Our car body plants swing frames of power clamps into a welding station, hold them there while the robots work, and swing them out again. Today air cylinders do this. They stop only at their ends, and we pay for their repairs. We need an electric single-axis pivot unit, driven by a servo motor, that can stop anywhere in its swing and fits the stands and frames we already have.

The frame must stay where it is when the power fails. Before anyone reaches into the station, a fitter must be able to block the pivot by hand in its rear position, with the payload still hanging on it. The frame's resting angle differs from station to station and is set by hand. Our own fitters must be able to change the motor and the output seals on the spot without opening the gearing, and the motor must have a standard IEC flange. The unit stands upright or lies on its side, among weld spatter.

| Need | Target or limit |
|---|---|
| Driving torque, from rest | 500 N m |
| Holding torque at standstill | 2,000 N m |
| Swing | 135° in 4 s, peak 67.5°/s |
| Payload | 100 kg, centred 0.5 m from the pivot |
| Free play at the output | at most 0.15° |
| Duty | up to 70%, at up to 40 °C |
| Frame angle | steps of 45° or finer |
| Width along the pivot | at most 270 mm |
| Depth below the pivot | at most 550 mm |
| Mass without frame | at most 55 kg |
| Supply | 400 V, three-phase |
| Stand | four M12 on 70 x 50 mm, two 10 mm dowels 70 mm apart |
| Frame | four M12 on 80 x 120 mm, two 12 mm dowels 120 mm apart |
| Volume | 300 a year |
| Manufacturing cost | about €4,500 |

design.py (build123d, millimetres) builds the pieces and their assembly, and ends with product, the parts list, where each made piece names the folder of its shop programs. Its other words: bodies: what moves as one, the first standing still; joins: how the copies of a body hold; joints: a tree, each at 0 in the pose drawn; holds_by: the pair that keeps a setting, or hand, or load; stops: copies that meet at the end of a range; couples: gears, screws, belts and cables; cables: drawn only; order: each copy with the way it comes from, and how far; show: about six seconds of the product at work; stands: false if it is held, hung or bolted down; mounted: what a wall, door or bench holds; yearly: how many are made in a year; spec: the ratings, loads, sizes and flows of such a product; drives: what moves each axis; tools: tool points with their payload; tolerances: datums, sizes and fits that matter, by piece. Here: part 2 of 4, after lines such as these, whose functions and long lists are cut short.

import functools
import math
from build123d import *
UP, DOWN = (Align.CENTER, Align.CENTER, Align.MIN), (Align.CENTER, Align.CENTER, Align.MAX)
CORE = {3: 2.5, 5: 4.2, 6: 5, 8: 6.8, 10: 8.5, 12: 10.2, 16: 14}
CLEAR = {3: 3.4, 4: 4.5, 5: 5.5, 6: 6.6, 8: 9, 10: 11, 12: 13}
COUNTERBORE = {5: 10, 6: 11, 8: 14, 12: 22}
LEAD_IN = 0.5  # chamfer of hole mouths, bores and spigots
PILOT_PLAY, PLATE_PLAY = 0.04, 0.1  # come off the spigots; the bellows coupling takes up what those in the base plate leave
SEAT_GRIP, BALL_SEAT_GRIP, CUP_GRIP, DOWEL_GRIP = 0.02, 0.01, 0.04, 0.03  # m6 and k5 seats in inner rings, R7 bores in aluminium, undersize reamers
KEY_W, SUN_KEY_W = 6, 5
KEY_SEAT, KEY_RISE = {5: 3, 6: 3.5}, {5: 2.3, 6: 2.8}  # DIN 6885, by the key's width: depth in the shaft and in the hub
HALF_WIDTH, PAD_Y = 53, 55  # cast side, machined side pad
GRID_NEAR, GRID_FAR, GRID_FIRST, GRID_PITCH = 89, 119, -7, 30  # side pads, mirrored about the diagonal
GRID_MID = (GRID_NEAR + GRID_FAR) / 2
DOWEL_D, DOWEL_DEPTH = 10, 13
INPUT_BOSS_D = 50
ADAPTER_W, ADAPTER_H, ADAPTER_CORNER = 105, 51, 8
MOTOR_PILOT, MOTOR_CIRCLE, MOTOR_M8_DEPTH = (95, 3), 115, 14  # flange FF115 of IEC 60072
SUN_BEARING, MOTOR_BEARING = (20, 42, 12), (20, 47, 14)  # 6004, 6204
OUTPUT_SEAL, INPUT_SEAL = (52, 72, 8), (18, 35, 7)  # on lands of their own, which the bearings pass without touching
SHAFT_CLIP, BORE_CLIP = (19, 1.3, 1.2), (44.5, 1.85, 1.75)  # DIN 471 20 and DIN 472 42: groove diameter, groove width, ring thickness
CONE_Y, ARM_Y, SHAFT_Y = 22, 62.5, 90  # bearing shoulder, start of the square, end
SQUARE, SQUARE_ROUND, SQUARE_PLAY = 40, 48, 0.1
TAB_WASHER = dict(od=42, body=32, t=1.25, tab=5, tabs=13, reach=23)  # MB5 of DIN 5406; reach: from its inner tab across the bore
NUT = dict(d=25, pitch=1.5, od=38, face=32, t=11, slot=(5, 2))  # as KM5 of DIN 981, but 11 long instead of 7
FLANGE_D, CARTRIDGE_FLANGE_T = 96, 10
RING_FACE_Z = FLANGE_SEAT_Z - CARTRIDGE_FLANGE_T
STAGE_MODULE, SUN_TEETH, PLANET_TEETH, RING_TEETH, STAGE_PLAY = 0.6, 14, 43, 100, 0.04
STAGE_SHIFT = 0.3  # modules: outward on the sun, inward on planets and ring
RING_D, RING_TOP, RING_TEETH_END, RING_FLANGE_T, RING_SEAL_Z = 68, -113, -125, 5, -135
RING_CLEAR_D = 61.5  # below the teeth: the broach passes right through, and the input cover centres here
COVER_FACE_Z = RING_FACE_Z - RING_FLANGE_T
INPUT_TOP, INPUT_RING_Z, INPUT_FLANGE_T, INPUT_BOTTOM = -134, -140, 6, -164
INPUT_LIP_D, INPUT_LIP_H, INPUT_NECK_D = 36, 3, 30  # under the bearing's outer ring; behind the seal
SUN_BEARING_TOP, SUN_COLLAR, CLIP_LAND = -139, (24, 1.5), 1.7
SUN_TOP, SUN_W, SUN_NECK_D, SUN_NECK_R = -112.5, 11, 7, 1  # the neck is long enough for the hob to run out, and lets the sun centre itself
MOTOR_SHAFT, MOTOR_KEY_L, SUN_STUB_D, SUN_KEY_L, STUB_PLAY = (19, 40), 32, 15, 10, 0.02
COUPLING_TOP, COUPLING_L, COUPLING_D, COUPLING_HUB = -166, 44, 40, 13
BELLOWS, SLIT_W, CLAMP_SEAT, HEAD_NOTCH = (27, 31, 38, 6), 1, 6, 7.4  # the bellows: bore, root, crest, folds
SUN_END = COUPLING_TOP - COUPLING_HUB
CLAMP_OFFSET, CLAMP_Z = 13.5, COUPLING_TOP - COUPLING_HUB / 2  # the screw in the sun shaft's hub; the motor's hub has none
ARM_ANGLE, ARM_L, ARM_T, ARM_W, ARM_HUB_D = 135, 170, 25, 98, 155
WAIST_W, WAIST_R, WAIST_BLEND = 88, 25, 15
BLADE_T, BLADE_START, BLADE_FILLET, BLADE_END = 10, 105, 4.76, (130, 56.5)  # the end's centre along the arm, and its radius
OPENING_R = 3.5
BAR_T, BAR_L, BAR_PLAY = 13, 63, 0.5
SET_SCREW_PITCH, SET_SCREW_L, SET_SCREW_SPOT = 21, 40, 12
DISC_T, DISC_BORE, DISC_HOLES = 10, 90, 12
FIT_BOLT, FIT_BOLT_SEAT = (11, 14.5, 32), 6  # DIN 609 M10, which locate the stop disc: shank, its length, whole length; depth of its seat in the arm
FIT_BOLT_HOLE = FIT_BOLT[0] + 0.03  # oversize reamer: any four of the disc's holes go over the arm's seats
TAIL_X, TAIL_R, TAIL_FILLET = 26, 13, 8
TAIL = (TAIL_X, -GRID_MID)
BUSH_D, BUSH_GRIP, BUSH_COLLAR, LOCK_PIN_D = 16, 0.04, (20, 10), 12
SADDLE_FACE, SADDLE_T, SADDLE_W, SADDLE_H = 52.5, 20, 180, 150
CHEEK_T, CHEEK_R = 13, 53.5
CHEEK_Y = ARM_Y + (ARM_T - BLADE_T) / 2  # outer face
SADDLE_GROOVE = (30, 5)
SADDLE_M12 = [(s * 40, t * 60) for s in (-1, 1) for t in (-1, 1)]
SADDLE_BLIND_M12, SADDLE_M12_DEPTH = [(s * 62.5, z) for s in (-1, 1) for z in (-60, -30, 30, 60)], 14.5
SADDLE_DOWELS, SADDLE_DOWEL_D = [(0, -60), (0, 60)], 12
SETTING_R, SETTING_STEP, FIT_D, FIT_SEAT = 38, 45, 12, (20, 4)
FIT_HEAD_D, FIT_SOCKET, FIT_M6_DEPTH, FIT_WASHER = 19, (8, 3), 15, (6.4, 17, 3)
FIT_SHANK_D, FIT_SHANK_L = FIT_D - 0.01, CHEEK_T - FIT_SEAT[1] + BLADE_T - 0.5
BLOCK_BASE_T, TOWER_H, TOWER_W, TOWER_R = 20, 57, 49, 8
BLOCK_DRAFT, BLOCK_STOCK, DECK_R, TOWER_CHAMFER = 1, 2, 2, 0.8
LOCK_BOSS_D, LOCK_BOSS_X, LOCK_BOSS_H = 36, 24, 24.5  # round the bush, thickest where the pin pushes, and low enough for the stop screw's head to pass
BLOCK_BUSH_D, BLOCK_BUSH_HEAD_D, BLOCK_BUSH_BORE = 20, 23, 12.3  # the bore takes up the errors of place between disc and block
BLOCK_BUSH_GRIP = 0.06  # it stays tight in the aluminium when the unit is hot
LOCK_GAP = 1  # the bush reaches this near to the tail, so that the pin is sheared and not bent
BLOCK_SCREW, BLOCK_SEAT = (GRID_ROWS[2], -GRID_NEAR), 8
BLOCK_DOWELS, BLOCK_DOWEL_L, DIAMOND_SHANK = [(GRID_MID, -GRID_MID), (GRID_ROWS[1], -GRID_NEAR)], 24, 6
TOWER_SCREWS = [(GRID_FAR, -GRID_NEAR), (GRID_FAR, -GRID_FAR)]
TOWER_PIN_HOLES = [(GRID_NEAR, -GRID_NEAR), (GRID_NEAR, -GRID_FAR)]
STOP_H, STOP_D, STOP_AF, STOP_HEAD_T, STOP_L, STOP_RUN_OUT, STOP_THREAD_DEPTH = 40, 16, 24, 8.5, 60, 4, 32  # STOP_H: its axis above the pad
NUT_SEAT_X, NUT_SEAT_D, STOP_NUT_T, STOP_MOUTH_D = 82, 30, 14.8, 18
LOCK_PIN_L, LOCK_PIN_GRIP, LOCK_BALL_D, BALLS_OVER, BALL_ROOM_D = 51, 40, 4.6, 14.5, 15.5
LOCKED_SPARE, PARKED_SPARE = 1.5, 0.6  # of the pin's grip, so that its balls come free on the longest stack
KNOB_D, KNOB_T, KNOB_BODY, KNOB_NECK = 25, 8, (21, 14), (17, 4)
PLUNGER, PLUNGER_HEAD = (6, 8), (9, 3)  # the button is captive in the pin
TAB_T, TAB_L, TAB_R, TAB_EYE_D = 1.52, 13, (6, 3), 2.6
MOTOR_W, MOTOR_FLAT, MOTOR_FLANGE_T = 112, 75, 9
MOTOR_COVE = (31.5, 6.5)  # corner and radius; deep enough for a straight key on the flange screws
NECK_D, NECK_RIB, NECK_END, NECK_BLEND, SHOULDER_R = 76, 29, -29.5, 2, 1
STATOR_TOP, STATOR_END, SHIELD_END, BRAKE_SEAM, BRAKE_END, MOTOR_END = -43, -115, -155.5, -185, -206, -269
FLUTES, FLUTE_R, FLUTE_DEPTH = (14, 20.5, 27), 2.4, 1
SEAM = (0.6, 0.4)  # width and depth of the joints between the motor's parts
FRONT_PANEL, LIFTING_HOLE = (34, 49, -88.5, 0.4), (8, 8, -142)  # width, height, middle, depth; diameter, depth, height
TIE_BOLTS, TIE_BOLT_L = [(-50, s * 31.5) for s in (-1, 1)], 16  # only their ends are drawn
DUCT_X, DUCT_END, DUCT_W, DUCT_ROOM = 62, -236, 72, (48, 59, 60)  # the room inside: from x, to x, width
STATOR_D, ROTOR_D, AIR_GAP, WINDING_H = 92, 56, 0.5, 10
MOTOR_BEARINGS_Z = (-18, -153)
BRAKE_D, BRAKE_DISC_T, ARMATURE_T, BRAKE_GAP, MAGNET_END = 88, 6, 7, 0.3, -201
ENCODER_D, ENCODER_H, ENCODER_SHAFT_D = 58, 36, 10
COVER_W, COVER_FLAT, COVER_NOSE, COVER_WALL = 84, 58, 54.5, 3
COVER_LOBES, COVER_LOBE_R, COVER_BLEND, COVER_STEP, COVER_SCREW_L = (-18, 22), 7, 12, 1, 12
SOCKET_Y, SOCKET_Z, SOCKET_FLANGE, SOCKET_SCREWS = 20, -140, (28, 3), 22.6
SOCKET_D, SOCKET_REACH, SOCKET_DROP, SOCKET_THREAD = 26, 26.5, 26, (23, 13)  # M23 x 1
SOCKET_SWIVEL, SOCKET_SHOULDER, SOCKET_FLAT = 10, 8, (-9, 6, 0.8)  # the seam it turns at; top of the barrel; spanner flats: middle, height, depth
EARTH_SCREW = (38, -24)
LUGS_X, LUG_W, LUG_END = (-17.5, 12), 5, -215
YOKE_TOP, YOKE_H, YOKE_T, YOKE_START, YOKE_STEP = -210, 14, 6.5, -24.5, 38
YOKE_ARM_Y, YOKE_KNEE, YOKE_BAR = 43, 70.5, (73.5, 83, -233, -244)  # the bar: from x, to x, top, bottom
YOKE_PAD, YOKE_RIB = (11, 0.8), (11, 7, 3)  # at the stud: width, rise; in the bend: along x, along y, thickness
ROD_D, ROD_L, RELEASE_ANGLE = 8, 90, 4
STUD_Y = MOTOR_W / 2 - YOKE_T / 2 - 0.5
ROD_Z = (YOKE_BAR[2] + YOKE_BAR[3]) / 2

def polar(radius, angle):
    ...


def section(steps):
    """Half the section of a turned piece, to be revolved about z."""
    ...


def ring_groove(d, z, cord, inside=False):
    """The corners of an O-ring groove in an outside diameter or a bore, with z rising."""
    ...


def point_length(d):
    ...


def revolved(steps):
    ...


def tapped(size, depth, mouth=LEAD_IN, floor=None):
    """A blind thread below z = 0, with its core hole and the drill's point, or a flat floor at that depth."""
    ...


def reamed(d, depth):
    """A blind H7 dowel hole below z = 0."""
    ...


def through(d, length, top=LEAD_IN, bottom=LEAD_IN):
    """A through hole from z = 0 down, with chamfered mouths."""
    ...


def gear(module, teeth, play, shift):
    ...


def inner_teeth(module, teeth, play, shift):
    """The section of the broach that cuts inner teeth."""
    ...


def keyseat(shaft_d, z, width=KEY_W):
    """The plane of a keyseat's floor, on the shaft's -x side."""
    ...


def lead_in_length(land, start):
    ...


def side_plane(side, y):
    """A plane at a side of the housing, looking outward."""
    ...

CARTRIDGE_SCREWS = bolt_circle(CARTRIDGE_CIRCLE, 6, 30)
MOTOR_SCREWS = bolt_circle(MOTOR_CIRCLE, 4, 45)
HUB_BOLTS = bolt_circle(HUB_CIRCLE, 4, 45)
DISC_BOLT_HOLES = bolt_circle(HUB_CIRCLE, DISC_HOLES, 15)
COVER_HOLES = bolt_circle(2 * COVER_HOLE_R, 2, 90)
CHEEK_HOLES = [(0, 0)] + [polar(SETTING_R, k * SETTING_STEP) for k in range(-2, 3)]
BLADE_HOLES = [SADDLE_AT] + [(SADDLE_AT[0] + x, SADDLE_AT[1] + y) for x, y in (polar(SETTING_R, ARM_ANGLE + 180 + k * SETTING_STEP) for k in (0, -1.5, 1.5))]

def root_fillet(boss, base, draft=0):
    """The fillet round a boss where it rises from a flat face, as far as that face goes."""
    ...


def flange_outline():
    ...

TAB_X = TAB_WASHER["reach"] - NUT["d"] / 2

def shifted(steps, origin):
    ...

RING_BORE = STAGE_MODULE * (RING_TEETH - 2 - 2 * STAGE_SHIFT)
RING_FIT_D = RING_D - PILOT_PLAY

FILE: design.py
RING_GEAR = shifted([(RING_CLEAR_D, COVER_FACE_Z, 1), (FLANGE_D, COVER_FACE_Z, LEAD_IN), (FLANGE_D, RING_FACE_Z, LEAD_IN), (RING_FIT_D, RING_FACE_Z), (RING_FIT_D, RING_TOP, 1),
                     (RING_BORE, RING_TOP, LEAD_IN), (RING_BORE, RING_TEETH_END), (RING_CLEAR_D, RING_TEETH_END)], RING_FACE_Z)


def ring_broach():
    return inner_teeth(STAGE_MODULE, RING_TEETH, STAGE_PLAY, -STAGE_SHIFT)


def make_ring_gear():
    """The fixed ring, open at both ends. Its flange seats at z = 0."""
    with BuildPart() as ring:
        revolve(section(RING_GEAR))
        extrude(ring_broach(), amount=RING_TOP - COVER_FACE_Z, both=True, mode=Mode.SUBTRACT)
        with Locations(*CARTRIDGE_SCREWS):
            Cylinder(CLEAR[6] / 2, RING_FLANGE_T, align=DOWN, mode=Mode.SUBTRACT)
    return ring.part


INPUT_FIT_D = RING_CLEAR_D - PILOT_PLAY
SUN_BEARING_Z = SUN_BEARING_TOP - SUN_BEARING[2]
INPUT_SEAL_SEAT = INPUT_BOTTOM + INPUT_SEAL[2] + 1
INPUT_COVER = shifted([(INPUT_SEAL[1], INPUT_BOTTOM, 0.8), (INPUT_BOSS_D - PLATE_PLAY, INPUT_BOTTOM, LEAD_IN), (INPUT_BOSS_D - PLATE_PLAY, COVER_FACE_Z - INPUT_FLANGE_T), (FLANGE_D, COVER_FACE_Z - INPUT_FLANGE_T, LEAD_IN),
                       (FLANGE_D, COVER_FACE_Z, LEAD_IN), (INPUT_FIT_D, COVER_FACE_Z), *ring_groove(INPUT_FIT_D, INPUT_RING_Z, 2), (INPUT_FIT_D, INPUT_TOP, LEAD_IN),
                       (SUN_BEARING[1], INPUT_TOP, LEAD_IN), (SUN_BEARING[1], SUN_BEARING_TOP + BORE_CLIP[1]), (BORE_CLIP[0], SUN_BEARING_TOP + BORE_CLIP[1]),
                       (BORE_CLIP[0], SUN_BEARING_TOP), (SUN_BEARING[1], SUN_BEARING_TOP), (SUN_BEARING[1], SUN_BEARING_Z), (INPUT_LIP_D, SUN_BEARING_Z), (INPUT_LIP_D, SUN_BEARING_Z - INPUT_LIP_H),
                       (INPUT_NECK_D, SUN_BEARING_Z - INPUT_LIP_H), (INPUT_NECK_D, INPUT_SEAL_SEAT), (INPUT_SEAL[1], INPUT_SEAL_SEAT)], COVER_FACE_Z)


def make_input_cover():
    """It carries the sun shaft's bearing and seal. Its flange seats on the ring gear at z = 0"""
    with BuildPart() as cover:
        revolve(section(INPUT_COVER))
        with Locations(*CARTRIDGE_SCREWS):
            Cylinder(CLEAR[6] / 2, INPUT_FLANGE_T, align=DOWN, mode=Mode.SUBTRACT)
    return cover.part


SUN_D = STAGE_MODULE * (SUN_TEETH + 2 + 2 * STAGE_SHIFT)
STUB_D, SUN_SEAT_D, SUN_LAND_D = SUN_STUB_D - STUB_PLAY, SUN_BEARING[0] + BALL_SEAT_GRIP, INPUT_SEAL[0]
SUN_KEY_Z = CLAMP_Z - SUN_BEARING_TOP
SUN_LAND_END, SUN_SEAT_END = COUPLING_TOP + lead_in_length(SUN_LAND_D, SUN_STUB_D), SUN_BEARING_Z - SHAFT_CLIP[1] - CLIP_LAND
SUN_SHAFT = shifted([(0, SUN_END), (STUB_D, SUN_END, LEAD_IN), (STUB_D, COUPLING_TOP), (SUN_LAND_D, SUN_LAND_END), (SUN_LAND_D, SUN_SEAT_END), (SUN_SEAT_D, SUN_SEAT_END, 0.3),
                     (SUN_SEAT_D, SUN_BEARING_Z - SHAFT_CLIP[1]), (SHAFT_CLIP[0], SUN_BEARING_Z - SHAFT_CLIP[1]),
                     (SHAFT_CLIP[0], SUN_BEARING_Z), (SUN_SEAT_D, SUN_BEARING_Z), (SUN_SEAT_D, SUN_BEARING_TOP), (SUN_COLLAR[0], SUN_BEARING_TOP), (SUN_COLLAR[0], SUN_BEARING_TOP + SUN_COLLAR[1], 0.3),
                     (SUN_NECK_D, SUN_BEARING_TOP + SUN_COLLAR[1]), (SUN_NECK_D, SUN_TOP - SUN_W), (SUN_D, SUN_TOP - SUN_W), (SUN_D, SUN_TOP, LEAD_IN), (0, SUN_TOP)], SUN_BEARING_TOP)


def make_sun_shaft():
    """The bearing's shoulder lies at z = 0."""
    top = SUN_TOP - SUN_BEARING_TOP
    with BuildPart() as shaft:
        revolve(section(SUN_SHAFT))
        fillet(shaft.edges().filter_by(GeomType.CIRCLE).filter_by(lambda e: e.radius < SUN_D / 2 - LEAD_IN).sort_by(Axis.Z)[0], SUN_NECK_R)
        with BuildSketch(Plane.XY.offset(top)):
            Circle(SUN_D)
            add(gear(STAGE_MODULE, SUN_TEETH, STAGE_PLAY, STAGE_SHIFT), mode=Mode.SUBTRACT)
        extrude(amount=-SUN_W, mode=Mode.SUBTRACT)
        with BuildSketch(keyseat(SUN_STUB_D, SUN_KEY_Z, SUN_KEY_W)):
            SlotOverall(SUN_KEY_L, SUN_KEY_W)
        extrude(amount=SUN_KEY_W, mode=Mode.SUBTRACT)
    return shaft.part


CLAMP_SCREWS = [(CLAMP_OFFSET, CLAMP_Z - COUPLING_TOP)]


def make_bellows_coupling():
    """Bought. Its top lies at z = 0. The upper hub clamps, with its slit on +x; the lower one only slides on the motor's key. Both keyways lie on -x. The bellows is drawn with a solid wall"""
    bore, root, crest, folds = BELLOWS
    fold = (COUPLING_L - 2 * COUPLING_HUB) / folds
    with BuildPart() as coupling:
        for end, shaft, key in ((Plane.XY, SUN_STUB_D, SUN_KEY_W), (Plane.XY.rotated((180, 0, 0)).offset(COUPLING_L), MOTOR_SHAFT[0] + STUB_PLAY, KEY_W)):
            with Locations(end):
                add(revolved([(shaft, -COUPLING_HUB), (COUPLING_D, -COUPLING_HUB), (COUPLING_D, 0, LEAD_IN), (shaft, 0, LEAD_IN)]))
                Box(shaft / 2 + KEY_RISE[key], key, COUPLING_HUB, align=(Align.MAX, Align.CENTER, Align.MAX), mode=Mode.SUBTRACT)
        Box(COUPLING_D, SLIT_W, COUPLING_HUB - 2, align=(Align.MIN, Align.CENTER, Align.MAX), mode=Mode.SUBTRACT)
        with Locations((0, 0, 2.5 - COUPLING_HUB)):
            Box(COUPLING_D, COUPLING_D, SLIT_W, align=(Align.MIN, Align.CENTER, Align.MAX), mode=Mode.SUBTRACT)
        pleats = [(d, -COUPLING_HUB - (k + share) * fold) for k in range(folds) for d, share in ((root, 0), (crest, 0.3), (crest, 0.7))]
        revolve(section([(bore, -COUPLING_HUB), *pleats, (root, COUPLING_HUB - COUPLING_L), (bore, COUPLING_HUB - COUPLING_L)]))
        with Locations(Plane.XZ):
            with Locations(*CLAMP_SCREWS):
                Cylinder(4 / 2, COUPLING_D, align=DOWN, mode=Mode.SUBTRACT)
                Cylinder(CLEAR[4] / 2, COUPLING_D, align=UP, mode=Mode.SUBTRACT)
        with Locations(Plane.XZ.offset(CLAMP_SEAT)):
            with Locations(*CLAMP_SCREWS):
                Cylinder(HEAD_NOTCH / 2, COUPLING_D, align=UP, mode=Mode.SUBTRACT)
    return coupling.part


# ======== Arms, hub rings and saddle. Plates lie in XY as seen from the near side.
def arm_outline():
    waist_y = WAIST_W / 2 + WAIST_R
    waist_x = math.sqrt((ARM_HUB_D / 2 + WAIST_R) ** 2 - waist_y**2)
    with BuildSketch() as outline:
        with Locations((BLADE_END[0], 0)):
            Circle(BLADE_END[1])
        Rectangle(2 * BLADE_END[0], 2 * BLADE_END[1])
        Rectangle(2 * ARM_L, ARM_W, align=(Align.MIN, Align.CENTER), mode=Mode.INTERSECT)
        Circle(ARM_HUB_D / 2)
        Polygon((0, 0), (waist_x, -waist_y), (waist_x, waist_y), align=None)
        with Locations((waist_x, waist_y), (waist_x, -waist_y)):
            Circle(WAIST_R, mode=Mode.SUBTRACT)
        fillet(outline.vertices().filter_by(lambda v: waist_x < v.X < BLADE_START), WAIST_BLEND)
    return outline.sketch.face().rotate(Axis.Z, ARM_ANGLE)


BAR_X = (SQUARE - SQUARE_PLAY) / 2  # the bar's face on the square
OPENING = [(SQUARE_PLAY / 2 + OPENING_R, SQUARE + 2 * OPENING_R, SQUARE), (BAR_X + BAR_T / 2, BAR_T + 2 * BAR_PLAY, BAR_L + 2 * BAR_PLAY)]  # middle, width, height


def arm_opening():
    """The square, open on +x to the clamp bar's slot."""
    with BuildSketch() as opening:
        for x, width, height in OPENING:
            with Locations((x, 0)):
                RectangleRounded(width, height, OPENING_R)
    return opening.sketch.face()


SET_SCREWS = [-SET_SCREW_PITCH, 0, SET_SCREW_PITCH]
SPOT_X = BAR_X + BAR_T + SET_SCREW_L - 0.5


def make_arm():
    step = (ARM_T - BLADE_T) / 2
    with BuildPart() as arm:
        extrude(arm_outline(), amount=ARM_T / 2, both=True)
        with BuildSketch(Plane.XZ.rotated((0, 0, ARM_ANGLE))):  # both faces step down to the blade
            with Locations(*[(BLADE_START + ARM_L / 2, s * (BLADE_T / 2 + step)) for s in (-1, 1)]):
                RectangleRounded(ARM_L, 2 * step, BLADE_FILLET)
        extrude(amount=ARM_W, both=True, mode=Mode.SUBTRACT)
        extrude(arm_opening(), amount=ARM_T, both=True, mode=Mode.SUBTRACT)
        for points, d, length in ((HUB_BOLTS, 10, ARM_T), (COVER_HOLES, 8, ARM_T), (BLADE_HOLES, FIT_D, BLADE_T)):
            with Locations(*[(x, y, length / 2) for x, y in points]):
                add(through(d, length), mode=Mode.SUBTRACT)
        with Locations(*[(x, y, ARM_T / 2) for x, y in HUB_BOLTS]):
            add(through(FIT_BOLT[0], FIT_BOLT_SEAT, LEAD_IN, 0), mode=Mode.SUBTRACT)
        with Locations(*[Pos(SPOT_X, y) * Rot(0, 90, 0) for y in SET_SCREWS]):
            Cylinder(SET_SCREW_SPOT / 2, ARM_T, align=UP, mode=Mode.SUBTRACT)
            Cylinder(10 / 2, SET_SCREW_L, align=DOWN, mode=Mode.SUBTRACT)
    return arm.part


BAR_H = ARM_T - 2 * BAR_PLAY


def clamp_bar_outline():
    with BuildSketch() as outline:
        RectangleRounded(BAR_T, BAR_L, OPENING_R)
    return outline.sketch.face()


def make_clamp_bar():
    with BuildPart() as bar:
        extrude(clamp_bar_outline(), amount=BAR_H / 2, both=True)
    return bar.part


def stop_disc_outline():
    hub, tip = ARM_HUB_D / 2, Vector(TAIL)
    lean = math.degrees(math.atan2(tip.Y, tip.X) - math.acos((hub - TAIL_R) / tip.length))
    face = TAIL_X + TAIL_R
    root = (face, -math.sqrt(hub**2 - face**2))
    with BuildSketch() as outline:
        with BuildLine():
            ThreePointArc(root, (0, hub), polar(hub, lean))
            Line(polar(hub, lean), tip + polar(TAIL_R, lean))
            ThreePointArc(tip + polar(TAIL_R, lean), tip - (0, TAIL_R), (face, tip.Y))
            Line((face, tip.Y), root)
        make_face()
        fillet(outline.vertices().sort_by_distance(root)[0], TAIL_FILLET)
    return outline.sketch.face()


def make_stop_disc():
    """The near hub ring. Its twelve reamed holes set the tail in steps of 30 degrees."""
    with BuildPart() as disc:
        extrude(stop_disc_outline(), amount=DISC_T, dir=(0, 0, -1))
        add(through(DISC_BORE, DISC_T, 0, 0), mode=Mode.SUBTRACT)
        with Locations(*DISC_BOLT_HOLES):
            add(through(FIT_BOLT_HOLE, DISC_T, LEAD_IN, 0), mode=Mode.SUBTRACT)
        with Locations(TAIL):
            add(through(BUSH_D, DISC_T, LEAD_IN, 0), mode=Mode.SUBTRACT)
    return disc.part


HUB_RING = [(DISC_BORE, -DISC_T), (ARM_HUB_D, -DISC_T), (ARM_HUB_D, 0, 0.3), (DISC_BORE, 0, 0.3)]


def make_hub_ring():
    """The far hub ring."""
    with BuildPart() as ring:
        revolve(section(HUB_RING))
        with Locations(*DISC_BOLT_HOLES):
            add(through(CLEAR[10], DISC_T, LEAD_IN, 0), mode=Mode.SUBTRACT)
    return ring.part


LOCK_BUSH = [(LOCK_PIN_D, 0.5 - DISC_T), (BUSH_D + BUSH_GRIP, 0.5 - DISC_T, LEAD_IN), (BUSH_D + BUSH_GRIP, 0), (BUSH_COLLAR[0], 0), (*BUSH_COLLAR, LEAD_IN), (LOCK_PIN_D, BUSH_COLLAR[1], 0.8)]


def make_lock_bush():
    with BuildPart() as bush:
        revolve(section(LOCK_BUSH))
    return bush.part


SADDLE_BACK = SADDLE_T - SADDLE_FACE


def cheek_outline(back=SADDLE_BACK):
    corner = CHEEK_R * math.sqrt(2) - SADDLE_H / 2
    with BuildSketch() as outline:
        with BuildLine():
            Polyline(polar(CHEEK_R, 45), (corner, SADDLE_H / 2), (back, SADDLE_H / 2), (back, -SADDLE_H / 2), (corner, -SADDLE_H / 2), polar(CHEEK_R, -45))
            ThreePointArc(polar(CHEEK_R, -45), (CHEEK_R, 0), polar(CHEEK_R, 45))
        make_face()
    return outline.sketch.face()


def make_saddle():
    """The origin is the middle pin; the tool face looks along -x."""
    face = Plane((-SADDLE_FACE, 0, 0), x_dir=(0, -1, 0), z_dir=(-1, 0, 0))
    with BuildPart() as saddle:
        with Locations(face):
            Box(SADDLE_W, SADDLE_H, SADDLE_T, align=DOWN)
            Box(SADDLE_W, *SADDLE_GROOVE, align=DOWN, mode=Mode.SUBTRACT)
        for side in (-1, 1):
            extrude(side_plane(side, CHEEK_Y) * cheek_outline(), amount=CHEEK_T, dir=(0, -side, 0))
            with Locations(side_plane(side, CHEEK_Y)):
                with Locations(*CHEEK_HOLES):
                    add(through(FIT_D, CHEEK_T, 0, 0), mode=Mode.SUBTRACT)
                with Locations(*[(x, y, -CHEEK_T) for x, y in CHEEK_HOLES]):
                    Cylinder(FIT_SEAT[0] / 2, FIT_SEAT[1], align=UP, mode=Mode.SUBTRACT)
        for points, hole in ((SADDLE_M12, through(12, SADDLE_T, 1, 0)), (SADDLE_DOWELS, through(SADDLE_DOWEL_D, SADDLE_T, LEAD_IN, 0)), (SADDLE_BLIND_M12, tapped(12, SADDLE_M12_DEPTH, 1))):
            with Locations(*[face.location * Pos(*p) for p in points]):
                add(hole, mode=Mode.SUBTRACT)
    return saddle.part


FIT_PIN = [(0, -FIT_SHANK_L), (FIT_SHANK_D, -FIT_SHANK_L, LEAD_IN), (FIT_SHANK_D, 0), (FIT_HEAD_D, 0, 0.3), (FIT_HEAD_D, FIT_SEAT[1], 0.3), (0, FIT_SEAT[1])]
SOCKET_HOLE_DEPTH = FIT_SOCKET[1] + 1


def make_saddle_pin():
    """A fitted sleeve: it takes the shear, and an M6 screw from outside draws it tight."""
    with BuildPart() as pin:
        revolve(section(FIT_PIN))
        with Locations((0, 0, -FIT_SHANK_L)):
            Cylinder(CORE[6] / 2, FIT_SHANK_L + FIT_SEAT[1], align=UP, mode=Mode.SUBTRACT)
            Cylinder(6 / 2, FIT_M6_DEPTH, align=UP, mode=Mode.SUBTRACT)
        with BuildSketch(Plane.XY.offset(FIT_SEAT[1])):
            RegularPolygon(FIT_SOCKET[0] / 2, 6, major_radius=False)
        extrude(amount=-FIT_SOCKET[1], mode=Mode.SUBTRACT)
        with Locations((0, 0, FIT_SEAT[1])):
            Cylinder(FIT_SOCKET[0] / 2, SOCKET_HOLE_DEPTH, align=DOWN, mode=Mode.SUBTRACT)
    return pin.part


# ======== Stop and lock
@functools.cache
def stop_block_body():
    """The casting with its stock. x and y are those of the side pad, z points outward from it."""
    half = TOWER_W / 2
    left, top, bottom = TAIL_X - TAIL_R - 1, half - GRID_MID, -half - GRID_MID
    with BuildPart() as block:
        with BuildSketch(Plane.XY.offset(-BLOCK_STOCK)) as base:
            Polygon((left, top), (left, -GRID_FAR + 3), (BLOCK_SCREW[0], bottom), (GRID_MID + half, bottom), (GRID_MID + half, top), align=None)
            fillet(base.vertices(), TOWER_R)
        extrude(amount=BLOCK_BASE_T + BLOCK_STOCK, taper=BLOCK_DRAFT)
        fillet(block.edges().group_by(Axis.Z)[-1], DECK_R)
        deck = block.faces().sort_by(Axis.Z)[-1]
        with BuildSketch(Plane.XY.offset(-BLOCK_STOCK)):
            with Locations((LOCK_BOSS_X, TAIL[1])):
                Circle(LOCK_BOSS_D / 2)
        boss = extrude(amount=LOCK_BOSS_H + 2 * BLOCK_STOCK, taper=BLOCK_DRAFT)
        add(root_fillet(boss, deck, 2 * BLOCK_DRAFT))
        with BuildSketch(Plane.XY.offset(-BLOCK_STOCK)):
            with Locations((GRID_MID, -GRID_MID)):
                RectangleRounded(TOWER_W, TOWER_W, TOWER_R)
        tower = extrude(amount=TOWER_H + 2 * BLOCK_STOCK, taper=BLOCK_DRAFT)
        add(root_fillet(tower, deck, 2 * BLOCK_DRAFT))
    return block.part


PARKED_ROOM = TOWER_H - LOCK_PIN_GRIP + PARKED_SPARE  # for the balls of the parked pin
STOP_PLANE = Plane((NUT_SEAT_X, -GRID_MID, STOP_H), x_dir=(0, -1, 0), z_dir=(-1, 0, 0))


def block_screw_recess():
    with BuildSketch() as recess:
        with Locations((BLOCK_SCREW[0], BLOCK_SCREW[1] + COUNTERBORE[12] / 2)):
            SlotCenterToCenter(COUNTERBORE[12], COUNTERBORE[12], rotation=90)
    return recess.sketch.face()


def make_stop_block():
    with BuildPart() as block:
        add(stop_block_body())
        split(bisect_by=Plane.XY)
        split(bisect_by=Plane.XY.offset(TOWER_H), keep=Keep.BOTTOM)
        chamfer(block.edges().group_by(Axis.Z)[-1], TOWER_CHAMFER)
        with Locations((LOCK_BOSS_X, TAIL[1], LOCK_BOSS_H)):
            Cylinder(LOCK_BOSS_D / 2, 2 * BLOCK_STOCK, align=UP, mode=Mode.SUBTRACT)
        with Locations((*TAIL, LOCK_BOSS_H)):
            add(through(BLOCK_BUSH_D, LOCK_BOSS_H, 0.3, 0), mode=Mode.SUBTRACT)
        extrude(Pos(0, 0, BLOCK_SEAT) * block_screw_recess(), amount=BLOCK_BASE_T, dir=(0, 0, 1), mode=Mode.SUBTRACT)
        with Locations(*TOWER_SCREWS, BLOCK_SCREW):
            Cylinder(CLEAR[12] / 2, TOWER_H, align=UP, mode=Mode.SUBTRACT)
        with Locations(*[(x, y, TOWER_H) for x, y in TOWER_PIN_HOLES]):
            add(through(LOCK_PIN_D, TOWER_H, LEAD_IN, 0), mode=Mode.SUBTRACT)
        with Locations(TOWER_PIN_HOLES[1]):
            Cylinder(BALL_ROOM_D / 2, PARKED_ROOM, align=UP, mode=Mode.SUBTRACT)
        for place, d in zip(BLOCK_DOWELS, (DOWEL_D, DIAMOND_SHANK)):
            with Locations(Pos(*place) * Rot(180, 0, 0)):
                add(reamed(d - DOWEL_GRIP, DOWEL_DEPTH), mode=Mode.SUBTRACT)
        with Locations(STOP_PLANE):
            Cylinder(NUT_SEAT_D / 2, 2 * BLOCK_STOCK, align=UP, mode=Mode.SUBTRACT)
            Cone(0, STOP_MOUTH_D / 2, point_length(STOP_MOUTH_D), align=DOWN, mode=Mode.SUBTRACT)
            Cylinder(STOP_D / 2, STOP_THREAD_DEPTH, align=DOWN, mode=Mode.SUBTRACT)
            Cylinder(CORE[STOP_D] / 2, TOWER_W, align=DOWN, mode=Mode.SUBTRACT)
        with Locations((GRID_MID, -GRID_MID, TOWER_H)):
            add(through(5, TOWER_H - STOP_H, LEAD_IN, 0), mode=Mode.SUBTRACT)
    return block.part


BUSH_TOP = ARM_Y + ARM_T - LOCK_GAP - PAD_Y
LOCKED_ROOM = ARM_Y + ARM_T + DISC_T + BUSH_COLLAR[1] - PAD_Y - LOCK_PIN_GRIP + LOCKED_SPARE
BLOCK_BUSH = [(BALL_ROOM_D, 0.5), (BLOCK_BUSH_D + BLOCK_BUSH_GRIP, 0.5, LEAD_IN), (BLOCK_BUSH_D + BLOCK_BUSH_GRIP, LOCK_BOSS_H), (BLOCK_BUSH_HEAD_D, LOCK_BOSS_H), (BLOCK_BUSH_HEAD_D, BUSH_TOP, LEAD_IN),
              (BLOCK_BUSH_BORE, BUSH_TOP, LEAD_IN), (BLOCK_BUSH_BORE, LOCKED_ROOM), (BALL_ROOM_D, LOCKED_ROOM)]

def make_block_bush():
    """z = 0 is the block's seating face. It spreads the lock pin's load over the casting's whole depth, and the balls lock inside it"""
    with BuildPart() as bush:
        revolve(section(BLOCK_BUSH))
    return bush.part


STOP_CORNERS = STOP_AF / math.cos(math.radians(30))
STOP_SCREW = [(0, -STOP_L), (STOP_D, -STOP_L, 1.5), (STOP_D, 0), (STOP_CORNERS + 0.2, 0, 1.5), (STOP_CORNERS + 0.2, STOP_HEAD_T, 1.5), (0, STOP_HEAD_T)]


def make_stop_screw():
    with BuildPart() as screw:
        revolve(section(STOP_SCREW))
        extrude(hexagon(STOP_AF, -STOP_L), amount=STOP_L + STOP_HEAD_T, mode=Mode.INTERSECT)
    return screw.part


def lanyard_tab_outline():
    with BuildSketch() as outline:
        with BuildLine():
            lean = math.degrees(math.acos((TAB_R[0] - TAB_R[1]) / TAB_L))
            eye = [Vector(TAB_L, 0) + polar(TAB_R[1], a) for a in (lean, 0, -lean)]
            ThreePointArc(polar(TAB_R[0], lean), (-TAB_R[0], 0), polar(TAB_R[0], -lean))
            Line(polar(TAB_R[0], -lean), eye[2])
            ThreePointArc(*eye)
            Line(eye[0], polar(TAB_R[0], lean))
        make_face()
        Circle(CLEAR[5] / 2, mode=Mode.SUBTRACT)
        with Locations((TAB_L, 0)):
            Circle(TAB_EYE_D / 2, mode=Mode.SUBTRACT)
    return outline.sketch.face()


def make_lanyard_tab():
    with BuildPart() as tab:
        extrude(lanyard_tab_outline(), amount=TAB_T, dir=(0, 0, 1))
    return tab.part


# ======== Bought: lock pin
def plunger(play=0):
    (stem, long), (head, high) = PLUNGER, PLUNGER_HEAD
    return [(0, -long - high - play), (head + play, -long - high - play), (head + play, -long), (stem + play, -long), (stem + play, 0)]


def make_lock_pin():
    """Its shoulder lies at z = 0. Two balls stand out until the button is pressed."""
    d, (body, high), (neck, long) = LOCK_PIN_D - 0.06, KNOB_BODY, KNOB_NECK
    with BuildPart() as pin:
        revolve(section([(0, -LOCK_PIN_L), (d, -LOCK_PIN_L, 1.5), (d, 0), (body, 0, 0.5), (body, high, 0.5), (neck, high), (neck, high + long), *[(a, high + long + z) for a, z in reversed(plunger(0.1))]]))
        with Locations(*[(s * (BALLS_OVER - LOCK_BALL_D) / 2, 0, -LOCK_PIN_GRIP - 0.45 * LOCK_BALL_D) for s in (-1, 1)]):
            Sphere(LOCK_BALL_D / 2)
    return pin.part


def make_lock_knob():
    dish = 20
    with BuildPart() as knob:
        revolve(section([*plunger(), (KNOB_D - 4, 0), (KNOB_D, 3), (KNOB_D, KNOB_T, 1), (0, KNOB_T)]))
        with Locations((0, 0, KNOB_T + dish - 2.2)):
            Sphere(dish, mode=Mode.SUBTRACT)
        with Locations((0, 0, 3)):
            with PolarLocations(KNOB_D / 2 + 0.2, 36):
                Cylinder(0.6, KNOB_T, align=UP, mode=Mode.SUBTRACT)
    return knob.part


LANYARD_RING_R = KNOB_NECK[0] / 2 + 1.5


def make_lanyard_ring():
    with BuildPart() as ring:
        Torus(LANYARD_RING_R, 1)
    return ring.part


def tube(bore, outside, length):
    with BuildPart() as ring:
        Cylinder(outside / 2, length, align=UP)
        Cylinder(bore / 2, length, align=UP, mode=Mode.SUBTRACT)
    return ring.part


# ======== Bought: brake motor. Its flange face lies at z = 0, the shaft points up.
def cross_outline(width, flat, cove, edge_r, nose=None):
    """A square with coves in its corners; nose draws its +x side further out."""
    half, edge, (corner, radius) = width / 2, flat / 2, cove
    quarter = [(half, edge), (corner, corner), (edge, half)]
    points = [(x * a - y * b, x * b + y * a) for a, b in ((1, 0), (0, 1), (-1, 0), (0, -1)) for x, y in quarter]
    with BuildSketch() as outline:
        Polygon(*[(nose if nose and x == half else x, y) for x, y in points], align=None)
        fillet(outline.vertices().filter_by(lambda v: max(abs(v.X), abs(v.Y)) < edge + 1), radius)
        fillet(outline.vertices().filter_by(lambda v: max(abs(v.X), abs(v.Y)) > half - 0.1), edge_r)
    return outline.sketch.face()


def motor_outline(nose=None):
    return cross_outline(MOTOR_W, MOTOR_FLAT, MOTOR_COVE, 2.5, nose)


def flute_places(front):
    y = MOTOR_W / 2 + FLUTE_R - FLUTE_DEPTH
    across = [s * f for f in FLUTES for s in (-1, 1)]
    return [(x, s * y) for x in across for s in (-1, 1)] + [(-y, x) for x in across] + [(y, s * f) for f in front for s in (-1, 1)]


def duct_room():
    with BuildSketch() as room:
        with Locations((DUCT_ROOM[0], 0)):
            Rectangle(DUCT_ROOM[1] - DUCT_ROOM[0], DUCT_ROOM[2], align=(Align.MIN, Align.CENTER))
    return room.sketch.face()


SOCKET_HOLES = [(s * SOCKET_SCREWS / 2, t * SOCKET_SCREWS / 2) for s in (-1, 1) for t in (-1, 1)]
SOCKET_PLACES = [Pos(DUCT_X, s * SOCKET_Y, SOCKET_Z) for s in (-1, 1)]
WIRING_FLOOR = MOTOR_BEARINGS_Z[1] + MOTOR_BEARING[2]


def make_motor_housing():
    """Flange, stator case and rear shield."""
    with BuildPart() as case:
        extrude(Pos(0, 0, NECK_END) * motor_outline(), amount=NECK_END - STATOR_END, dir=(0, 0, -1))
        fillet(case.edges().group_by(Axis.Z)[-1], SHOULDER_R)
        with BuildSketch() as neck:
            Circle(NECK_D / 2)
            Rectangle(ADAPTER_W, NECK_RIB)
            Rectangle(NECK_RIB, ADAPTER_W)
            fillet(neck.vertices().filter_by(lambda v: math.hypot(v.X, v.Y) < NECK_D / 2 + 1), 4)
            fillet(neck.vertices().filter_by(lambda v: math.hypot(v.X, v.Y) > ADAPTER_W / 2), SHOULDER_R)
        extrude(amount=NECK_END)
        fillet(case.faces().filter_by(Plane.XY).sort_by(Axis.Z)[1].inner_wires()[0].edges(), NECK_BLEND)
        extrude(flange_outline(), amount=MOTOR_FLANGE_T, dir=(0, 0, -1))
        revolve(section([(0, 0), (MOTOR_PILOT[0] - 0.02, 0), (MOTOR_PILOT[0] - 0.02, MOTOR_PILOT[1], LEAD_IN), (0, MOTOR_PILOT[1])]))
        for z in (STATOR_TOP + SEAM[0], STATOR_END + SEAM[0]):  # the stator's joints with flange and shield
            with BuildSketch(Plane.XY.offset(z)):
                Rectangle(2 * MOTOR_W, 2 * MOTOR_W)
                add(Face(motor_outline().outer_wire().offset_2d(-SEAM[1])), mode=Mode.SUBTRACT)
            extrude(amount=-SEAM[0], mode=Mode.SUBTRACT)
        with BuildSketch(Plane.YZ.offset(MOTOR_W / 2)):
            with Locations((0, FRONT_PANEL[2])):
                RectangleRounded(*FRONT_PANEL[:2], 2)
        extrude(amount=-FRONT_PANEL[3], mode=Mode.SUBTRACT)
        extrude(Pos(0, 0, STATOR_END) * motor_outline(DUCT_X), amount=STATOR_END - SHIELD_END, dir=(0, 0, -1))
        with Locations(*[(x, y, STATOR_TOP) for x, y in flute_places((24, 30.5))]):
            Cylinder(FLUTE_R, STATOR_TOP - STATOR_END, align=DOWN, mode=Mode.SUBTRACT)
        for side in (-1, 1):  # rating plate's pad and the lifting boss
            with BuildSketch(side_plane(side, MOTOR_W / 2)):
                with Locations((-11.5, -side * (STATOR_END + SHIELD_END) / 2)):
                    Rectangle(41, STATOR_END - SHIELD_END - 2)
            extrude(amount=0.6)
            with Locations(side_plane(side, MOTOR_W / 2)):
                with Locations((-5, -side * (SHIELD_END + 8))):
                    Cylinder(4.5, 2, align=UP)
        with Locations(Pos(-MOTOR_W / 2, 0, LIFTING_HOLE[2]) * Rot(0, -90, 0)):
            add(through(*LIFTING_HOLE[:2], LEAD_IN, 0), mode=Mode.SUBTRACT)
        with Locations(*MOTOR_SCREWS):
            Cylinder(CLEAR[8] / 2, MOTOR_FLANGE_T, align=DOWN, mode=Mode.SUBTRACT)
        with Locations(*[(s * 31, t * 51, NECK_END) for s in (-1, 1) for t in (-1, 1)]):  # tie-bolt holes
            Cylinder(2.1, 6, align=DOWN, mode=Mode.SUBTRACT)
        bore, seat, wide = MOTOR_BEARING
        revolve(section([(0, MOTOR_PILOT[1]), (bore + 2, MOTOR_PILOT[1]), (bore + 2, 0), (seat - 7, 0), (seat - 7, MOTOR_BEARINGS_Z[0] + wide), (seat, MOTOR_BEARINGS_Z[0] + wide), (seat, MOTOR_BEARINGS_Z[0]),
                         (ROTOR_D + 8, MOTOR_BEARINGS_Z[0]), (ROTOR_D + 8, NECK_END - 3), (STATOR_D, NECK_END - 3), (STATOR_D, WIRING_FLOOR), (seat, WIRING_FLOOR), (seat, MOTOR_BEARINGS_Z[1]),
                         (seat - 7, MOTOR_BEARINGS_Z[1]), (seat - 7, SHIELD_END), (0, SHIELD_END)]), mode=Mode.SUBTRACT)
        extrude(Pos(0, 0, STATOR_END - 5) * duct_room(), amount=STATOR_END - 5 - SHIELD_END, dir=(0, 0, -1), mode=Mode.SUBTRACT)
        with Locations((DUCT_ROOM[0], 0, WIRING_FLOOR)):
            Box(2 * 16, DUCT_ROOM[2], STATOR_END - 5 - WIRING_FLOOR, align=(Align.MAX, Align.CENTER, Align.MIN), mode=Mode.SUBTRACT)
        with Locations((*EARTH_SCREW, WIRING_FLOOR)):
            add(cap_screw(5, 8))
        for place in SOCKET_PLACES:
            with Locations(place * Rot(0, 90, 0)):
                Cylinder(SOCKET_D / 2 - 4, DUCT_X - DUCT_ROOM[0], align=DOWN, mode=Mode.SUBTRACT)
    return case.part


def make_motor_stator():
    """Lamination stack and end windings"""
    bore = ROTOR_D + 2 * AIR_GAP
    with BuildPart() as stator:
        revolve(section([(bore, STATOR_END), (bore + 4, STATOR_END), (bore + 4, STATOR_END - WINDING_H, 3), (STATOR_D - 6, STATOR_END - WINDING_H, 3), (STATOR_D - 6, STATOR_END), (STATOR_D, STATOR_END),
                         (STATOR_D, STATOR_TOP), (STATOR_D - 6, STATOR_TOP), (STATOR_D - 6, STATOR_TOP + WINDING_H - 1, 3), (bore + 4, STATOR_TOP + WINDING_H - 1, 3), (bore + 4, STATOR_TOP), (bore, STATOR_TOP)]))
    return stator.part


MOTOR_KEY_Z = MOTOR_SHAFT[1] / 2
ROTOR_END = BRAKE_END - ENCODER_H + 8


def make_motor_rotor():
    """Shaft, magnet pack and the brake's hub"""
    bore = MOTOR_BEARING[0]
    with BuildPart() as rotor:
        revolve(section([(0, ROTOR_END), (ENCODER_SHAFT_D, ROTOR_END), (ENCODER_SHAFT_D, MAGNET_END), (bore, MAGNET_END), (bore, WIRING_FLOOR), (bore + 6, WIRING_FLOOR), (bore + 6, STATOR_END), (ROTOR_D, STATOR_END),
                         (ROTOR_D, STATOR_TOP), (bore + 6, STATOR_TOP), (bore + 6, MOTOR_BEARINGS_Z[0]), (bore, MOTOR_BEARINGS_Z[0]), (bore, 0), (MOTOR_SHAFT[0], 0), (*MOTOR_SHAFT, LEAD_IN), (0, MOTOR_SHAFT[1])]))
        with BuildSketch(keyseat(MOTOR_SHAFT[0], MOTOR_KEY_Z)):
            SlotOverall(MOTOR_KEY_L, KEY_W)
        extrude(amount=KEY_W, mode=Mode.SUBTRACT)
    return rotor.part


ARMATURE_TOP = SHIELD_END - BRAKE_DISC_T - 0.2
MAGNET_TOP = ARMATURE_TOP - ARMATURE_T - BRAKE_GAP


def make_brake_magnet():
    """Pole ring with the coil and the springs"""
    with BuildPart() as magnet:
        revolve(section([(30, MAGNET_END), (BRAKE_D, MAGNET_END), (BRAKE_D, MAGNET_TOP), (BRAKE_D - 12, MAGNET_TOP), (BRAKE_D - 12, MAGNET_TOP - 2), (50, MAGNET_TOP - 2), (50, MAGNET_TOP), (30, MAGNET_TOP)]))
    return magnet.part


PIVOT_LUG = (LUGS_X[0], 0, LUG_END + LUG_W / 2)


def make_brake_housing():
    with BuildPart() as case:
        extrude(Pos(0, 0, SHIELD_END) * motor_outline(DUCT_X), amount=SHIELD_END - BRAKE_END, dir=(0, 0, -1))
        with Locations(*[(x, y, BRAKE_END) for x, y in TIE_BOLTS]):
            Cylinder(5 / 2, TIE_BOLT_L + 1, align=UP, mode=Mode.SUBTRACT)
        with Locations(*[(x, y, SHIELD_END - 1) for x, y in flute_places(())]):
            Cylinder(FLUTE_R, SHIELD_END - 1 - BRAKE_SEAM, align=DOWN, mode=Mode.SUBTRACT)
        for z in (SHIELD_END, BRAKE_SEAM):  # the gaskets' beads
            with BuildSketch(Plane.XY.offset(z)):
                add(motor_outline(DUCT_X))
                offset(amount=0.6)
            extrude(amount=-1.2)
        with Locations((COVER_NOSE - 4, 0, BRAKE_END)):  # the duct runs on to the encoder
            Box(DUCT_X - COVER_NOSE + 4, DUCT_W, BRAKE_END - DUCT_END, align=(Align.MIN, Align.CENTER, Align.MAX))
        for side in (-1, 1):  # the yoke rocks on these
            with BuildSketch(side_plane(side, MOTOR_W / 2)):
                with Locations(*[(x, -side * BRAKE_END) for x in LUGS_X]):
                    SlotOverall(2 * (BRAKE_END - LUG_END), LUG_W, rotation=90)
            extrude(amount=-YOKE_T)
            with Locations((0, side * STUD_Y, BRAKE_END)):
                Cylinder(3, 12, align=UP, mode=Mode.SUBTRACT)
        revolve(section([(0, SHIELD_END), (BRAKE_D, SHIELD_END), (BRAKE_D, MAGNET_END), (ENCODER_SHAFT_D + 4, MAGNET_END), (ENCODER_SHAFT_D + 4, BRAKE_END), (0, BRAKE_END)]), mode=Mode.SUBTRACT)
        extrude(Pos(0, 0, SHIELD_END) * duct_room(), amount=SHIELD_END - DUCT_END - 3, dir=(0, 0, -1), mode=Mode.SUBTRACT)
        with Locations((DUCT_ROOM[0], -SOCKET_Y / 2, BRAKE_SEAM)):  # way to the coil
            Box(2 * 8, 14, 20, mode=Mode.SUBTRACT)
    return case.part


def make_encoder():
    with BuildPart() as encoder:
        revolve(section([(ENCODER_SHAFT_D + 0.2, 0), (ENCODER_D, 0), (ENCODER_D, -ENCODER_H, 2), (0, -ENCODER_H), (0, 7 - ENCODER_H), (ENCODER_SHAFT_D + 0.2, 7 - ENCODER_H)]))
    return encoder.part


COVER_SCREWS = [(x, s * (COVER_W / 2 - 1)) for x in COVER_LOBES for s in (-1, 1)]


def make_encoder_cover():
    high = BRAKE_END - MOTOR_END
    with BuildPart() as cover:
        with BuildSketch(Plane.XY.offset(BRAKE_END)) as plan:
            add(cross_outline(COVER_W, COVER_FLAT, (COVER_FLAT / 2, 6), 2, COVER_NOSE))
            with Locations(*COVER_SCREWS):
                Circle(COVER_LOBE_R)
            fillet(plan.vertices().filter_by(lambda v: COVER_LOBES[0] < v.X < COVER_LOBES[1]), COVER_BLEND)
        extrude(amount=-high)
        with BuildSketch(Plane.XY.offset(MOTOR_END)):  # a band stands across the end, from lobes to lobes
            Rectangle(MOTOR_W, MOTOR_W)
            with Locations((sum(COVER_LOBES) / 2, 0)):
                Rectangle(COVER_LOBES[1] - COVER_LOBES[0] + 2 * COVER_LOBE_R + 1, MOTOR_W, mode=Mode.SUBTRACT)
        extrude(amount=COVER_STEP, mode=Mode.SUBTRACT)
        with Locations(*[Pos(x, y, MOTOR_END) * Rot(180, 0, 0) for x, y in COVER_SCREWS]):
            add(through(4, COVER_SCREW_L + 1, 2.6, 0), mode=Mode.SUBTRACT)
        with Locations((COVER_NOSE - 4, 0, BRAKE_END)):
            Box(DUCT_X, DUCT_W, BRAKE_END - DUCT_END, align=(Align.MIN, Align.CENTER, Align.MAX), mode=Mode.SUBTRACT)
        with BuildSketch(Plane.XY.offset(BRAKE_END)):
            Circle(ENCODER_D / 2 + 4)
            Rectangle(COVER_NOSE - COVER_WALL, COVER_FLAT - 2 * COVER_WALL, align=(Align.MIN, Align.CENTER))
        extrude(amount=COVER_WALL - high, mode=Mode.SUBTRACT)
    return cover.part


def make_motor_socket():
    """Angled M23 socket. The flange lies on x = 0; the mouth points down."""
    r, (thread, long) = SOCKET_D / 2, SOCKET_THREAD
    with BuildPart() as socket:
        with BuildSketch(Plane.YZ):
            RectangleRounded(SOCKET_FLANGE[0], SOCKET_FLANGE[0], 3)
        extrude(amount=SOCKET_FLANGE[1])
        with Locations(*[Plane.YZ.offset(SOCKET_FLANGE[1]).location * Pos(*p) for p in SOCKET_HOLES]):
            add(cap_screw(3, SOCKET_FLANGE[1]))
        with Locations(Rot(0, 90, 0)):  # the neck, with the seam where it swivels
            add(revolved([(0, 0), (2 * r - 1, 0), (2 * r - 1, SOCKET_SWIVEL), (2 * r - 2, SOCKET_SWIVEL), (2 * r - 2, SOCKET_SWIVEL + SEAM[0]), (2 * r - 1, SOCKET_SWIVEL + SEAM[0]),
                          (2 * r - 1, SOCKET_REACH - 1), (0, SOCKET_REACH - 1)]))
        with BuildPart():  # the barrel, whose top is the neck's crown between two shoulders
            with BuildSketch(Plane.YZ) as front:
                Circle(r - 0.3)
                with Locations((0, SOCKET_SHOULDER)):
                    Rectangle(2 * r + 2, SOCKET_SHOULDER + SOCKET_DROP, align=(Align.CENTER, Align.MAX))
                fillet(front.vertices().filter_by(lambda v: abs(v.X) < r and abs(v.Y - SOCKET_SHOULDER) < 0.1), 2)
            extrude(amount=2 * SOCKET_REACH)
            with Locations((SOCKET_REACH, 0, 0)):
                Cylinder(r, 4 * SOCKET_DROP, rotation=(0, 0, 180), mode=Mode.INTERSECT)
        with Locations(*[(SOCKET_REACH, s * r, SOCKET_FLAT[0]) for s in (-1, 1)]):
            Box(r, 2 * SOCKET_FLAT[2], SOCKET_FLAT[1], mode=Mode.SUBTRACT)
        with BuildSketch(Plane.XY.offset(r + 0.5)):  # the spine
            with Locations((SOCKET_REACH + r - 1.5, 0)):
                RectangleRounded(7, 9, 1.5)
        extrude(amount=-SOCKET_DROP - r + 1.5)
        with Locations((SOCKET_REACH, 0, -SOCKET_DROP)):
            add(revolved([(0, 0), (thread - 2, 0), (thread - 2, -1.5), (thread + 1, -1.5), (thread + 1, -3), (thread, -3), (thread, -long, 0.6), (thread - 3, -long), (thread - 3, -5), (0, -5)]))
            with Locations((0, 0, -5)):
                with PolarLocations(6, 8):
                    Cylinder(0.75, long - 7, align=DOWN)
            with Locations((0, 0, -3)):  # the thread is broken for a quick-lock plug
                with PolarLocations(thread / 2, 4, 45):
                    Box(1.4, 4, long, align=DOWN, mode=Mode.SUBTRACT)
            Cylinder(r - 4, SOCKET_DROP + SOCKET_SHOULDER - 1.5, align=UP, mode=Mode.SUBTRACT)
        with BuildSketch(Plane.YZ):
            Circle(r - 4.5)
        extrude(amount=SOCKET_REACH, mode=Mode.SUBTRACT)
        with Locations(Pos(SOCKET_REACH + r + 2, 0, r - 3) * Rot(0, 90, 0)):
            Cylinder(1.2, 2.5, align=DOWN, mode=Mode.SUBTRACT)
    return socket.part


def make_release_yoke():
    outer, low = MOTOR_W / 2, YOKE_TOP - YOKE_H
    x0, x1, top, bottom = YOKE_BAR
    with BuildPart() as yoke:
        with BuildSketch(Plane.XY.offset(YOKE_TOP)) as plan:
            Polygon((YOKE_START, -outer), (YOKE_STEP, -outer), (YOKE_STEP, -YOKE_ARM_Y), (x1, -YOKE_ARM_Y), (x1, YOKE_T - YOKE_ARM_Y), (YOKE_STEP - YOKE_T, YOKE_T - YOKE_ARM_Y), (YOKE_STEP - YOKE_T, YOKE_T - outer), (YOKE_START, YOKE_T - outer), align=None)
            fillet(plan.vertices().sort_by_distance((YOKE_STEP, -outer))[0], 5)
        extrude(amount=bottom - YOKE_TOP)
        with BuildSketch(Plane.XZ) as flank_view:
            Polygon((YOKE_START, YOKE_TOP), (YOKE_START, low), (YOKE_KNEE - 2, low), (x0, bottom), (x1, bottom), (x1, top), (YOKE_KNEE + 7, YOKE_TOP - 6), (YOKE_KNEE, YOKE_TOP), align=None)
            fillet(flank_view.vertices().group_by(Axis.X)[0], 3)
            with Locations(*[(x, BRAKE_END) for x in LUGS_X]):
                SlotOverall(2 * (BRAKE_END - LUG_END) + 0.2, LUG_W + 2, rotation=90, mode=Mode.SUBTRACT)
        extrude(amount=outer, mode=Mode.INTERSECT)
        with Locations((0, -outer, low)):
            Box(YOKE_PAD[0], YOKE_PAD[1], YOKE_H, align=(Align.CENTER, Align.MAX, Align.MIN))
        with BuildSketch(Plane.XY.offset((YOKE_TOP + low) / 2)):
            Polygon((YOKE_STEP, -YOKE_ARM_Y), (YOKE_STEP, -YOKE_ARM_Y - YOKE_RIB[1]), (YOKE_STEP + YOKE_RIB[0], -YOKE_ARM_Y), align=None)
        extrude(amount=YOKE_RIB[2] / 2, both=True)
        with Locations((0, -STUD_Y, low)):  # the stud that draws the armature, and its nut
            Cylinder(2, YOKE_H + 12, align=UP)
            Cylinder(2, 10, align=DOWN)
        extrude(Pos(0, -STUD_Y) * hexagon(7, low), amount=-4)
        mirror(about=Plane.XZ)
        with Locations((x0, 0, bottom)):
            Box(x1 - x0, 2 * YOKE_ARM_Y, top - bottom, align=(Align.MIN, Align.CENTER, Align.MIN))
        with BuildSketch(Plane.YZ.offset(x0)):
            with Locations((0, ROD_Z)):
                RegularPolygon(7, 6, major_radius=False)
        extrude(amount=x1 - x0)
        with Locations(Pos(x0, 0, ROD_Z) * Rot(0, 90, 0)):
            Cylinder(ROD_D / 2, x1 - x0, align=UP, mode=Mode.SUBTRACT)
    return yoke.part


def make_release_rod():
    with BuildPart() as rod:
        revolve(section([(0, YOKE_BAR[0] - YOKE_BAR[1]), (ROD_D, YOKE_BAR[0] - YOKE_BAR[1]), (ROD_D, ROD_L, 1), (0, ROD_L)]))
    return rod.part


# ======== Bought: bearings, seals and fasteners
def taper_cup(od, cup, corner, angle, apex, **_):
    """The outer ring's back lies on z = 0."""
    slope = math.tan(math.radians(angle))
    with BuildPart() as ring:
        revolve(section([(2 * (0.05 - apex * slope), 0), (od, 0, 0.6 * corner), (od, cup), (2 * (0.05 + (cup - apex) * slope), cup)]))
    return ring.part


def taper_cone(bore, od, t, b, corner, roller, count, angle, lean, apex, reach, **_):
    """Inner ring, rollers and cage; its back lies at z = t."""
    half = math.radians(angle - lean)
    slope, long = math.tan(math.radians(lean) - half), 0.68 * b
    low, high = t - 0.87 * b, t - 0.19 * b
    d_low, d_high = 2 * ((low - apex) * slope + 0.05), 2 * ((high - apex) * slope + 0.05)
    cage, flare = (bore + od) / 4 + 0.2 * roller, 0.41 * b * math.tan(math.radians(lean))
    with BuildPart() as ring:
        with Locations((0, 0, (low + high) / 2)):
            Cone(cage - flare, cage + flare, 0.82 * b)
            Cone(cage - flare - 0.12 * roller, cage + flare - 0.12 * roller, 0.82 * b, mode=Mode.SUBTRACT)
        with Locations(*[Rot(0, 0, 360 * k / count) * Pos(0, 0, apex) * Rot(0, lean, 0) * Pos(0, 0, reach) for k in range(count)]):
            Cone((reach - long / 2) * math.tan(half), (reach + long / 2) * math.tan(half), long)
        revolve(section([(bore, t - b), (d_low + 0.24 * roller, t - b), (d_low + 0.24 * roller, low), (d_low, low), (d_high, high), (d_high + 0.7 * roller, high), (d_high + 0.7 * roller, t), (bore, t, 0.6 * corner)]))
    return ring.part


def needle_cup(bore, od, width, needle, wall, lip=0, **_):
    """lip is the width of the seal at each end, which is drawn as one with the cup"""
    with BuildPart() as cup:
        Cylinder(od / 2, width)
        fillet(cup.edges().filter_by(GeomType.CIRCLE), 0.8 * wall)
        Cylinder(od / 2 - wall, width - 2 * (wall + lip), mode=Mode.SUBTRACT)
        Cylinder(bore / 2 + 0.2 * needle, width, mode=Mode.SUBTRACT)
    return Pos(0, 0, width / 2) * cup.part


def needle_cage(bore, width, needle, count, wall, lip=0, **_):
    middle, room = (bore + needle) / 2, width - 2 * (wall + lip)
    with BuildPart() as needles:
        Cylinder(middle + 0.25 * needle, room - 0.2)
        Cylinder(middle - 0.2 * needle, room, mode=Mode.SUBTRACT)
        with PolarLocations(middle, count):
            Cylinder(needle / 2 - 0.01, room - 0.4 * needle - 0.6)
    return Pos(0, 0, width / 2) * needles.part


def ball_rings(bore, outside, width):
    """Inner ring, and outer ring with its balls and shields."""
    race = bore + 0.32 * (outside - bore)
    return tube(bore, race, width), tube(race + 0.5, outside, width)


def shaft_seal(d, od, w, dust_lip):
    """Pressure type, with a short, stout lip. The air side lies on z = 0; the lips are drawn as they sit on the shaft."""
    ring = [(0.93, 0), (1, 0.1), (1, 0.9), (0.93, 1), (0.76, 1), (0.72, 0.95), (0.72, 0.28)]
    lip = [(0.38, 0.28), (0.3, 0.42), (0.3, 0.56), (0.36, 0.6), (0.36, 0.68), (0.3, 0.75), (0.23, 0.75), (0, 0.52), (0.11, 0.28)]
    lip += [(0.11, 0.19), (0, 0.1), (0, 0.04), (0.22, 0)] if dust_lip else [(0.22, 0)]
    with BuildPart() as seal:
        revolve(section([(d + a * (od - d), b * w) for a, b in ring] + [(d + 2 * a * w, b * w) for a, b in lip]))
    return seal.part


def o_ring(bore, cord):
    with BuildPart() as ring:
        Torus((bore + cord) / 2, cord / 2)
    return ring.part


def make_shaft_circlip():
    r = SHAFT_CLIP[0] / 2
    with BuildPart() as ring:
        with BuildSketch():
            with Locations((0, 0.5)):
                Circle(r + 2.1)
            with Locations((-3.8, -r - 1.4), (3.8, -r - 1.4)):
                Circle(2)
                Circle(1, mode=Mode.SUBTRACT)
            Circle(r, mode=Mode.SUBTRACT)
            Rectangle(3.4, 2 * r, align=(Align.CENTER, Align.MAX), mode=Mode.SUBTRACT)
        extrude(amount=SHAFT_CLIP[2])
    return ring.part


def make_bore_circlip():
    r = BORE_CLIP[0] / 2
    with BuildPart() as ring:
        with BuildSketch():
            Circle(r)
            with Locations((0, -0.8)):
                Circle(r - 3.3, mode=Mode.SUBTRACT)
            with Locations((-6.2, 4.5 - r), (6.2, 4.5 - r)):
                Circle(2.6)
                Circle(1.25, mode=Mode.SUBTRACT)
            Rectangle(7, 2 * r, align=(Align.CENTER, Align.MAX), mode=Mode.SUBTRACT)
        extrude(amount=BORE_CLIP[2])
    return ring.part


def make_worm_nut():
    """Made, as no KM5 bears the worm's thrust. Its thread and its upper face are turned in one setting."""
    wide, deep = NUT["slot"]
    with BuildPart() as nut:
        revolve(section([(NUT["d"], 0, LEAD_IN), (NUT["face"], 0), (NUT["od"], -2), (NUT["od"], -NUT["t"]), (NUT["d"], -NUT["t"], LEAD_IN)]))
        with PolarLocations(NUT["od"] / 2, 4):
            Box(2 * deep, wide, NUT["t"], align=DOWN, mode=Mode.SUBTRACT)
    return nut.part


def make_tab_washer():
    """Its inner tab lies in the worm's slot, and the outer one on +x is bent into a slot of the nut."""
    body, thick, wide = TAB_WASHER["body"], TAB_WASHER["t"], TAB_WASHER["tab"]
    bent = NUT["od"] / 2 - NUT["slot"][1] + 0.2
    with BuildPart() as washer:
        with BuildSketch():
            Circle(body / 2)
            with PolarLocations(body / 2 - 1, TAB_WASHER["tabs"]):
                Rectangle((TAB_WASHER["od"] - body) / 2 + 1, wide - 0.5, align=(Align.MIN, Align.CENTER))
            with Locations((bent + thick, 0)):
                Rectangle(wide, wide, align=(Align.MIN, Align.CENTER), mode=Mode.SUBTRACT)
            Circle(NUT["d"] / 2 + 0.1, mode=Mode.SUBTRACT)
            with Locations((TAB_X, 0)):
                Rectangle(body / 2 - TAB_X - 1, wide, align=(Align.MIN, Align.CENTER))
        extrude(amount=-thick)
        with Locations((bent, 0, 0)):
            Box(thick, wide - 0.5, wide, align=(Align.MIN, Align.CENTER, Align.MAX))
    return washer.part


def parallel_key(length, width=KEY_W):
    with BuildPart() as key:
        with BuildSketch():
            SlotOverall(length, width)
        extrude(amount=width)
    return key.part


def dowel(d, length):
    with BuildPart() as pin:
        revolve(section([(0, 0), (d, 0, LEAD_IN), (d, length, LEAD_IN), (0, length)]))
    return pin.part
